**Kick-off: KF40 vacuum viewport**

Operators of our small vacuum chambers and pump lines need to look inside without opening them. We will make a viewport: a window unit that closes a KF40 port in place of a blank cap, for use by eye or with a camera.

**Fit.** The port, hinged clamp and centring ring with its O-ring belong to the customer. Our side follows ISO 2861 KF40: rim 55 mm across and 3 mm thick, clamp cone 15°, neck behind the cone no more than 44.5 mm across. The sealing face must take the ring's lip, 41 mm across and 2 mm long, in a recess 41.2 mm across. The O-ring lies outside that recess.

**Targets**
- Clear view at least 20 mm across.
- Nothing more than 13 mm from the sealing face, because a camera bracket sits there.
- Full atmosphere outside, chamber down to 1e-8 mbar. Venting is regulated, so the chamber never rises above atmosphere.
- Helium leak below 1e-8 mbar l/s.
- Repeated bakes at 150 °C; cold rooms down to -20 °C.
- At least 80% of light passed from 0.4 to 1 µm.
- Air, nitrogen and argon inside.
- The port's own O-ring is the only seal the user ever renews.
- The window's mounting must survive side knocks from clamps and hand tools.

**Volume and cost.** 1,000 a year, in lots of a few hundred. This is a mid-priced catalogue item: cost matters, but a leaking unit costs us more than a dear one.

**Maker.** A precision metalworking shop. Its lathes have no face-grooving tool, and it doesn't make window blanks. Special outside processes are allowed if they are proved on first pieces.

---

**What the window has to survive**

Two loads shape this unit: the atmosphere and the bake. Air on a window about 30 mm across pushes inward with 0.101 MPa × π/4 × 30.5² = 74 N. That is small, but it lasts as long as the vacuum does and it acts on a brittle part.

The bake is harder. Stainless steel grows about 17 ppm/K and a sealing glass about 5. From 20 to 150 °C, steel outgrows glass by 12 ppm/K × 130 K × 30.5 mm = 0.048 mm across the window. Something has to absorb that on every bake without leaking.

The single renewable seal rules out a second O-ring under the window. The vacuum and the bakes count against adhesive, which gives off gas when hot. I therefore want glass, metal and fused joints all the way from the window to the port's O-ring.

**Keeping the steel's growth away from the glass**

The simplest unit has the glass fused straight into a steel flange. Glass sets near 510 °C, so on cooling the steel shrinks 12 ppm/K × 490 K × 30.5 mm = 0.18 mm more than the window. The glass stays heavily strained, and clamping forces reach it directly.

A flange made wholly of an alloy that matches the glass cures the first fault but not the second. It also turns a 55 mm bar of costly alloy mostly into chips.

I choose three pieces: a 304L flange, a thin sleeve of Kovar and a window of 7056 glass. Kovar and 7056 both grow about 5 ppm/K, so their joint stays nearly free of strain. Common borosilicate, at 3.3 ppm/K, doesn't match and must not be substituted. The sleeve is fixed to the steel only at its foot, and its wall bends to take up the difference.

**Fitting a long sleeve into 13 mm**

The sleeve needs free length, and the bracket allows little. If it starts behind the clamp cone, it starts at least 4.4 mm from the sealing face. With 8.15 mm from foot to ledge and 2.3 mm of glass above the ledge, the unit ends at 14.9 mm, which is too long.

So the sleeve sinks into the flange. A plain counterbore for the centring ring would still push its seat back by the recess depth of 2.5 mm, and the unit would reach 13.95 mm. I cut the recess as a ring groove instead, 41.2 mm outside and 34 mm inside. The hub left in the middle carries a shoulder only 1 mm thick, right at the sealing face. The glass then ends at 1 + 8.15 + 2.3 = 11.45 mm, which leaves room for a guard round it.

**The sleeve as a spring**

The wall is 0.25 mm thick and 27.9 mm outside, with 7.15 mm of straight length between its bends. In a thin tube, bending from one end fades by a factor of e every √(13.8 × 0.25) / 1.29 = 1.4 mm. The wall is five such lengths, so by this estimate under 1% of the foot's disturbance reaches the glass.

Under the air load alone, the wall is strong enough. Taking the full 74 N on π × 27.65 × 0.25 = 21.7 mm² gives 3.4 MPa of compression. Air round the outside adds hoop compression of 0.101 × 13.95 / 0.25, about 6 MPa. The bake asks far more of the foot: made to grow with the steel, its bore sees about 12 ppm/K × 130 K × 138 GPa = 215 MPa. This, and the bending where foot meets wall, must be worked out against Kovar's yield and fatigue strength before release.

At the mouth the sleeve steps out to a ledge and a lip of 30.5 mm bore. The atmosphere presses the glass onto the ledge, so the fused joint is held shut.

**The window**

The disc is bought polished, 30.3 mm across and 2.5 mm thick. As a simply supported plate, taken over its full radius, it sees 1.2 × 0.101 × (15.25 / 2.5)² = 4.5 MPa. I hold glass under lasting load to 7 MPa. On the same basis a 2 mm disc would sit right at that limit.

The disc lies in the cold lip with 0.2 mm of play in diameter. Only its rim is melted. It settles 0.2 mm over the ledge and fills the lip, leaving no crevice. Two uncoated faces reflect about 4% each, so no coating is needed for the light target.

**Joining foot to flange**

The foot lies flat on the shoulder, and both have a 22.9 mm bore. A laser seam runs round that bore from the vacuum side. A seam at the foot's outer edge would leave a gap under the foot open to the chamber, which would slowly give off trapped gas. The air load presses the foot onto the shoulder, so the weld carries almost none of it. In a bake the weld does stretch the foot along with the steel, so it has to be proved by repeated cycles.

A thin seam needs the two bores in line. The sleeve's seat is 28.6 mm across, which would let the foot sit 0.35 mm off centre, more than its own thickness. A register 28 mm across and 1.2 mm high at the bottom cuts that to 0.05 mm, and a 45° lead-in guides the foot into it. At -20 °C the 0.1 mm of play closes by only 0.01 mm, so the register doesn't pinch.

**Guarding the lip**

A collar 38.1 mm outside surrounds the sleeve, well inside the 44.5 mm neck limit. Its 34.8 mm bore leaves 1.9 mm round the lip and 1.65 mm of steel to take knocks. The gap must stay empty, or the sleeve can't flex. A collar that ended at 10.7 mm would leave 0.75 mm of glass proud, easy to wipe to its edge but bare to side knocks, which matter more. The collar therefore ends at 12.5 mm, which is 12.5 - 11.45 = 1.05 mm past the glass and 0.5 mm inside the bracket's limit. The price is that the window's edge has to be wiped with a swab.

**Making 1,000 a year**

The flange is turned from bar in two chuckings, with all bores cut in one so that register and viewing bore share an axis. The sealing land is faced on the lathe, so its tool marks run round and none crosses the O-ring. With no face-grooving tool, the groove is milled; its 3.6 mm width admits a 3 mm cutter. The flange is then passivated.

The sleeve is spun from annealed strip over a mandrel, trimmed, and bored at the foot. Spinning asks for one wall thickness, rounded corners and a form that widens toward the mouth. Turning it from bar would cut away about 96% of the alloy and leave a wall that chatters. Deep-drawing tools don't pay at this volume.

The glass seal is a special process: induction heats the lip and ledge while the middle of the window stays stiff.

**Order of assembly**

1. Fire the sleeve in wet hydrogen after all cutting, then oxidise it for the glass.
2. Lay the disc in the lip, fuse its rim and anneal the cell.
3. Pickle the bare metal, repolish the outer face, and check for strain and leaks.
4. Lower the cell foot first through the collar into the register.
5. Laser weld round the bore, 7.7 mm from the glass.
6. Clean, test with helium, and bag.

**Check against the brief**

- KF40 fit: the brief's sizes are met. Rim 55 × 3 mm, cone 15°, collar 38.1 mm, groove 41.2 × 2.5 mm for a lip of 41 × 2 mm. The inner wall of the groove is my own choice, so customers' rings are to be tried in it.
- Clear view: met, 22.9 mm at the narrowest bore.
- Length: met, 12.5 mm to the top of the collar.
- Atmosphere outside: met by calculation, 4.5 MPa in the glass. Strain left by fusing is to be tested.
- 1e-8 mbar and helium leak: to be tested.
- Bakes at 150 °C and cold at -20 °C: clearances met; stress in the foot and its weld not yet shown, so it is to be worked out first; repeated cycles to be tested.
- Light: about 92% from reflection alone; to be tested across the band.
- Gases: met. Fluorine plasma would attack the glass.
- Only the port's O-ring is renewed: met.
- Side knocks: the collar shields the sleeve, its lip and the glass, and ends 1.05 mm past the window. To be tested.
- Volume and shop limits: turning, milling and spinning suit the lots. The glass seal has to be proved on first pieces.
- Cost: not costed.

I accept four weak spots. The glass has no guard against a blow from the front. A scratched window means a new unit. Pressure from inside would pull on the seal, so the unit is for vacuum only. Bakes must be slow, at most 10 °C a minute, to keep the glass evenly warm.

design.py (build123d, millimetres) builds the pieces and their assembly, and ends with product, the parts list, where each made piece names the folder of its shop programs. Its other words: bodies: what moves as one, the first standing still; joins: how the copies of a body hold; order: each copy with the way it comes from, and how far; stands: false if it is held, hung or bolted down; mounted: what a wall, door or bench holds; part_of: the larger machine; carries: the load of its use; yearly: how many are made in a year; spec: the ratings, loads, sizes and flows of such a product.

FILE: design.py
"""KF40 vacuum viewport: a glass window fused into a thin sleeve, which is welded into a stainless flange."""
from math import radians, tan

from build123d import *


# Flange: rim, clamp cone and centring groove to ISO 2861 KF40
RIM_D = 55
RIM_T = 3
RIM_R = 0.5
CONE_ANGLE = 15
GROOVE_D = 41.2  # takes the lip of the KF40 centring ring
GROOVE_INNER_D = 34  # leaves the hub that carries the sleeve's seat
GROOVE_DEPTH = 2.5
GROOVE_CHAMFER = 0.2  # lead-in for the ring

# Flange: guard collar and stepped bore
FLANGE_L = 12.5  # the collar ends past the window, to guard it from side knocks
COLLAR_D = 38.1
COLLAR_BORE = 34.8
COLLAR_DEPTH = 8.4
SEAT_D = 28.6
REGISTER_D = 28  # centres the sleeve's foot for its weld
REGISTER_H = 1.2
SHOULDER_T = 1
VIEW_D = 22.9  # clear view, through the shoulder and the sleeve's foot
LEAD_IN = (SEAT_D - REGISTER_D) / 2  # at 45 degrees, from the seat into the register
CONE_TOP = RIM_T + (RIM_D - COLLAR_D) / 2 * tan(radians(CONE_ANGLE))

# Sleeve: fixed only at its foot, so that its wall flexes between steel and glass in a bake
SLEEVE_PLAY = 0.1
SLEEVE_D = REGISTER_D - SLEEVE_PLAY
SLEEVE_L = 9.4
WALL = 0.25
BEND_R = 0.25
LIP_BORE = 30.5
LIP_H = 1.5
LEDGE_H = SLEEVE_L - LIP_H + WALL  # the atmosphere presses the window onto this ledge

# Window: a plain polished disc, whose rim alone is melted; it settles over the ledge and fills the lip
DISC_D = 30.3  # before it is fused
DISC_T = 2.5
SETTLE = 0.2  # the glass that the ledge displaces closes the play in the lip
EDGE_T = DISC_T - SETTLE
WINDOW_R = 0.5

AXIS_H = RIM_D / 2
ON_EDGE = (90, 0, 0)


def make_flange():
    """The sealing face lies on z = 0."""
    with BuildPart() as flange:
        # Rim, clamp cone and collar
        with BuildSketch(Plane.XZ) as section:
            Polygon((0, 0), (RIM_D / 2, 0), (RIM_D / 2, RIM_T), (COLLAR_D / 2, CONE_TOP),
                    (COLLAR_D / 2, FLANGE_L), (0, FLANGE_L), align=None)
            fillet(section.vertices().group_by(Axis.X)[-1].sort_by(Axis.Y)[-1], RIM_R)
        revolve(axis=Axis.Z)
        # Relief bore, sleeve seat, register and viewing bore
        with Locations((0, 0, FLANGE_L)):
            Hole(COLLAR_BORE / 2, COLLAR_DEPTH)
        with BuildSketch(Plane.XZ):
            top = SHOULDER_T + REGISTER_H
            Polygon((0, SHOULDER_T), (REGISTER_D / 2, SHOULDER_T), (REGISTER_D / 2, top), (SEAT_D / 2, top + LEAD_IN),
                    (SEAT_D / 2, FLANGE_L), (0, FLANGE_L), align=None)
        revolve(axis=Axis.Z, mode=Mode.SUBTRACT)
        Hole(VIEW_D / 2)
        # Centring groove
        with BuildSketch():
            Circle(GROOVE_D / 2)
            Circle(GROOVE_INNER_D / 2, mode=Mode.SUBTRACT)
        extrude(amount=GROOVE_DEPTH, mode=Mode.SUBTRACT)
        chamfer(flange.edges(Select.LAST).group_by(Axis.Z)[0], GROOVE_CHAMFER)
    return flange.part


def sleeve_inside():
    """The sleeve's inner face as (radius, height): foot, wall, ledge and lip."""
    bore, lip = SLEEVE_D / 2 - WALL, LIP_BORE / 2
    return FilletPolyline((VIEW_D / 2, WALL), (bore, WALL), (bore, LEDGE_H), (lip, LEDGE_H), (lip, SLEEVE_L),
                          radius=[BEND_R, BEND_R + WALL, BEND_R])


def make_sleeve():
    """The foot lies on z = 0."""
    with BuildPart() as sleeve:
        with BuildSketch(Plane.XZ):
            with BuildLine():
                sleeve_inside()
                offset(amount=WALL, side=Side.RIGHT)
            make_face()
        revolve(axis=Axis.Z)
    return sleeve.part


def make_window():
    """As fused; its rim lies on z = 0."""
    with BuildPart() as window:
        with BuildSketch():
            Circle(LIP_BORE / 2)
        extrude(amount=EDGE_T)
        fillet(window.edges().sort_by(Axis.Z)[-1], WINDOW_R)
        fillet(window.edges().sort_by(Axis.Z)[0], BEND_R)  # fills the corner of the sleeve's lip
        # The vacuum face lies below the ledge, and the glass wets the bend into the sleeve's bore
        with BuildSketch(Plane.XZ):
            ledge, bend = SLEEVE_D / 2 + BEND_R, BEND_R + WALL
            Rectangle(ledge, SETTLE, align=(Align.MIN, Align.MAX))
            with Locations((ledge, -bend)):
                Circle(bend, mode=Mode.SUBTRACT)
        revolve(axis=Axis.Z)
    return window.part


if __name__ == "__main__":
    flange, sleeve, window = make_flange(), make_sleeve(), make_window()
    assembly = Compound(children=[
        Location((0, 0, AXIS_H), ON_EDGE) * flange,  # Flange-1
        Location((0, -SHOULDER_T, AXIS_H), ON_EDGE) * sleeve,  # Sleeve-1
        Location((0, -SHOULDER_T - LEDGE_H, AXIS_H), ON_EDGE) * window,  # Window-1
    ])

product = {
    "name": "KF40 vacuum viewport",
    "yearly": 1000,
    "pieces": {
        "Flange": {"folder": "flange", "material": "stainless steel 304L", "finish": "#58585a metal"},
        "Sleeve": {"folder": "sleeve", "material": "nickel alloy Kovar", "finish": "#8a1fc0 metal"},
        # Sealing glass 7056 expands as the sleeve does, about 5.2 ppm/K
        "Window": {"bought": f"polished optical disc {DISC_D} x {DISC_T}, sealing glass 7056",
                   "material": "borosilicate glass 7056", "finish": "clear", "grams": 4},
    },
    "bodies": {"viewport": ["Flange-1", "Sleeve-1", "Window-1"]},
    "joins": [
        # A matched glass-to-metal seal: induction heats the oxidised ledge and lip, and the view stays hard
        ["Window-1", "Sleeve-1", "weld"],
        # A laser seam round the viewing bore on the vacuum side; the register lines the two bores up
        ["Sleeve-1", "Flange-1", "weld"],
    ],
    "order": [
        # The sleeve is first fired in wet hydrogen and oxidised; the fused cell is annealed, pickled and repolished
        {"group": "cell", "steps": [{"put": ["Sleeve-1"]}, {"put": ["Window-1"], "from": [0, -1, 0], "travel": 10}]},
        {"put": ["Flange-1"]},
        {"put": ["@cell"], "from": [0, -1, 0], "travel": 20},
    ],
    "carries": [{"on": ["Window-1"], "newtons": 74, "way": [0, 1, 0]}],  # one atmosphere
    "stands": False,
    "mounted": ["Flange-1"],  # by the port's own KF40 clamp and centring ring
    "part_of": "vacuum chamber",
    "spec": {
        "size": [RIM_D, FLANGE_L, RIM_D],
        "grams": 68,
        "mates": [["Flange-1", "KF40 flange", [0, 0, AXIS_H], [0, 1, 0]]],
        "vacuum": ["Flange-1", "Sleeve-1", "Window-1"],
        "wetted": ["Flange-1", "Sleeve-1", "Window-1"],
        "meets": ["air", "N2", "Ar"],
        "mbar": 1e-8,
        "bar": 1,  # from outside only: not rated for pressure inside
        "bake_c": 150,
        "range_c": [-20, 150],
    },
}
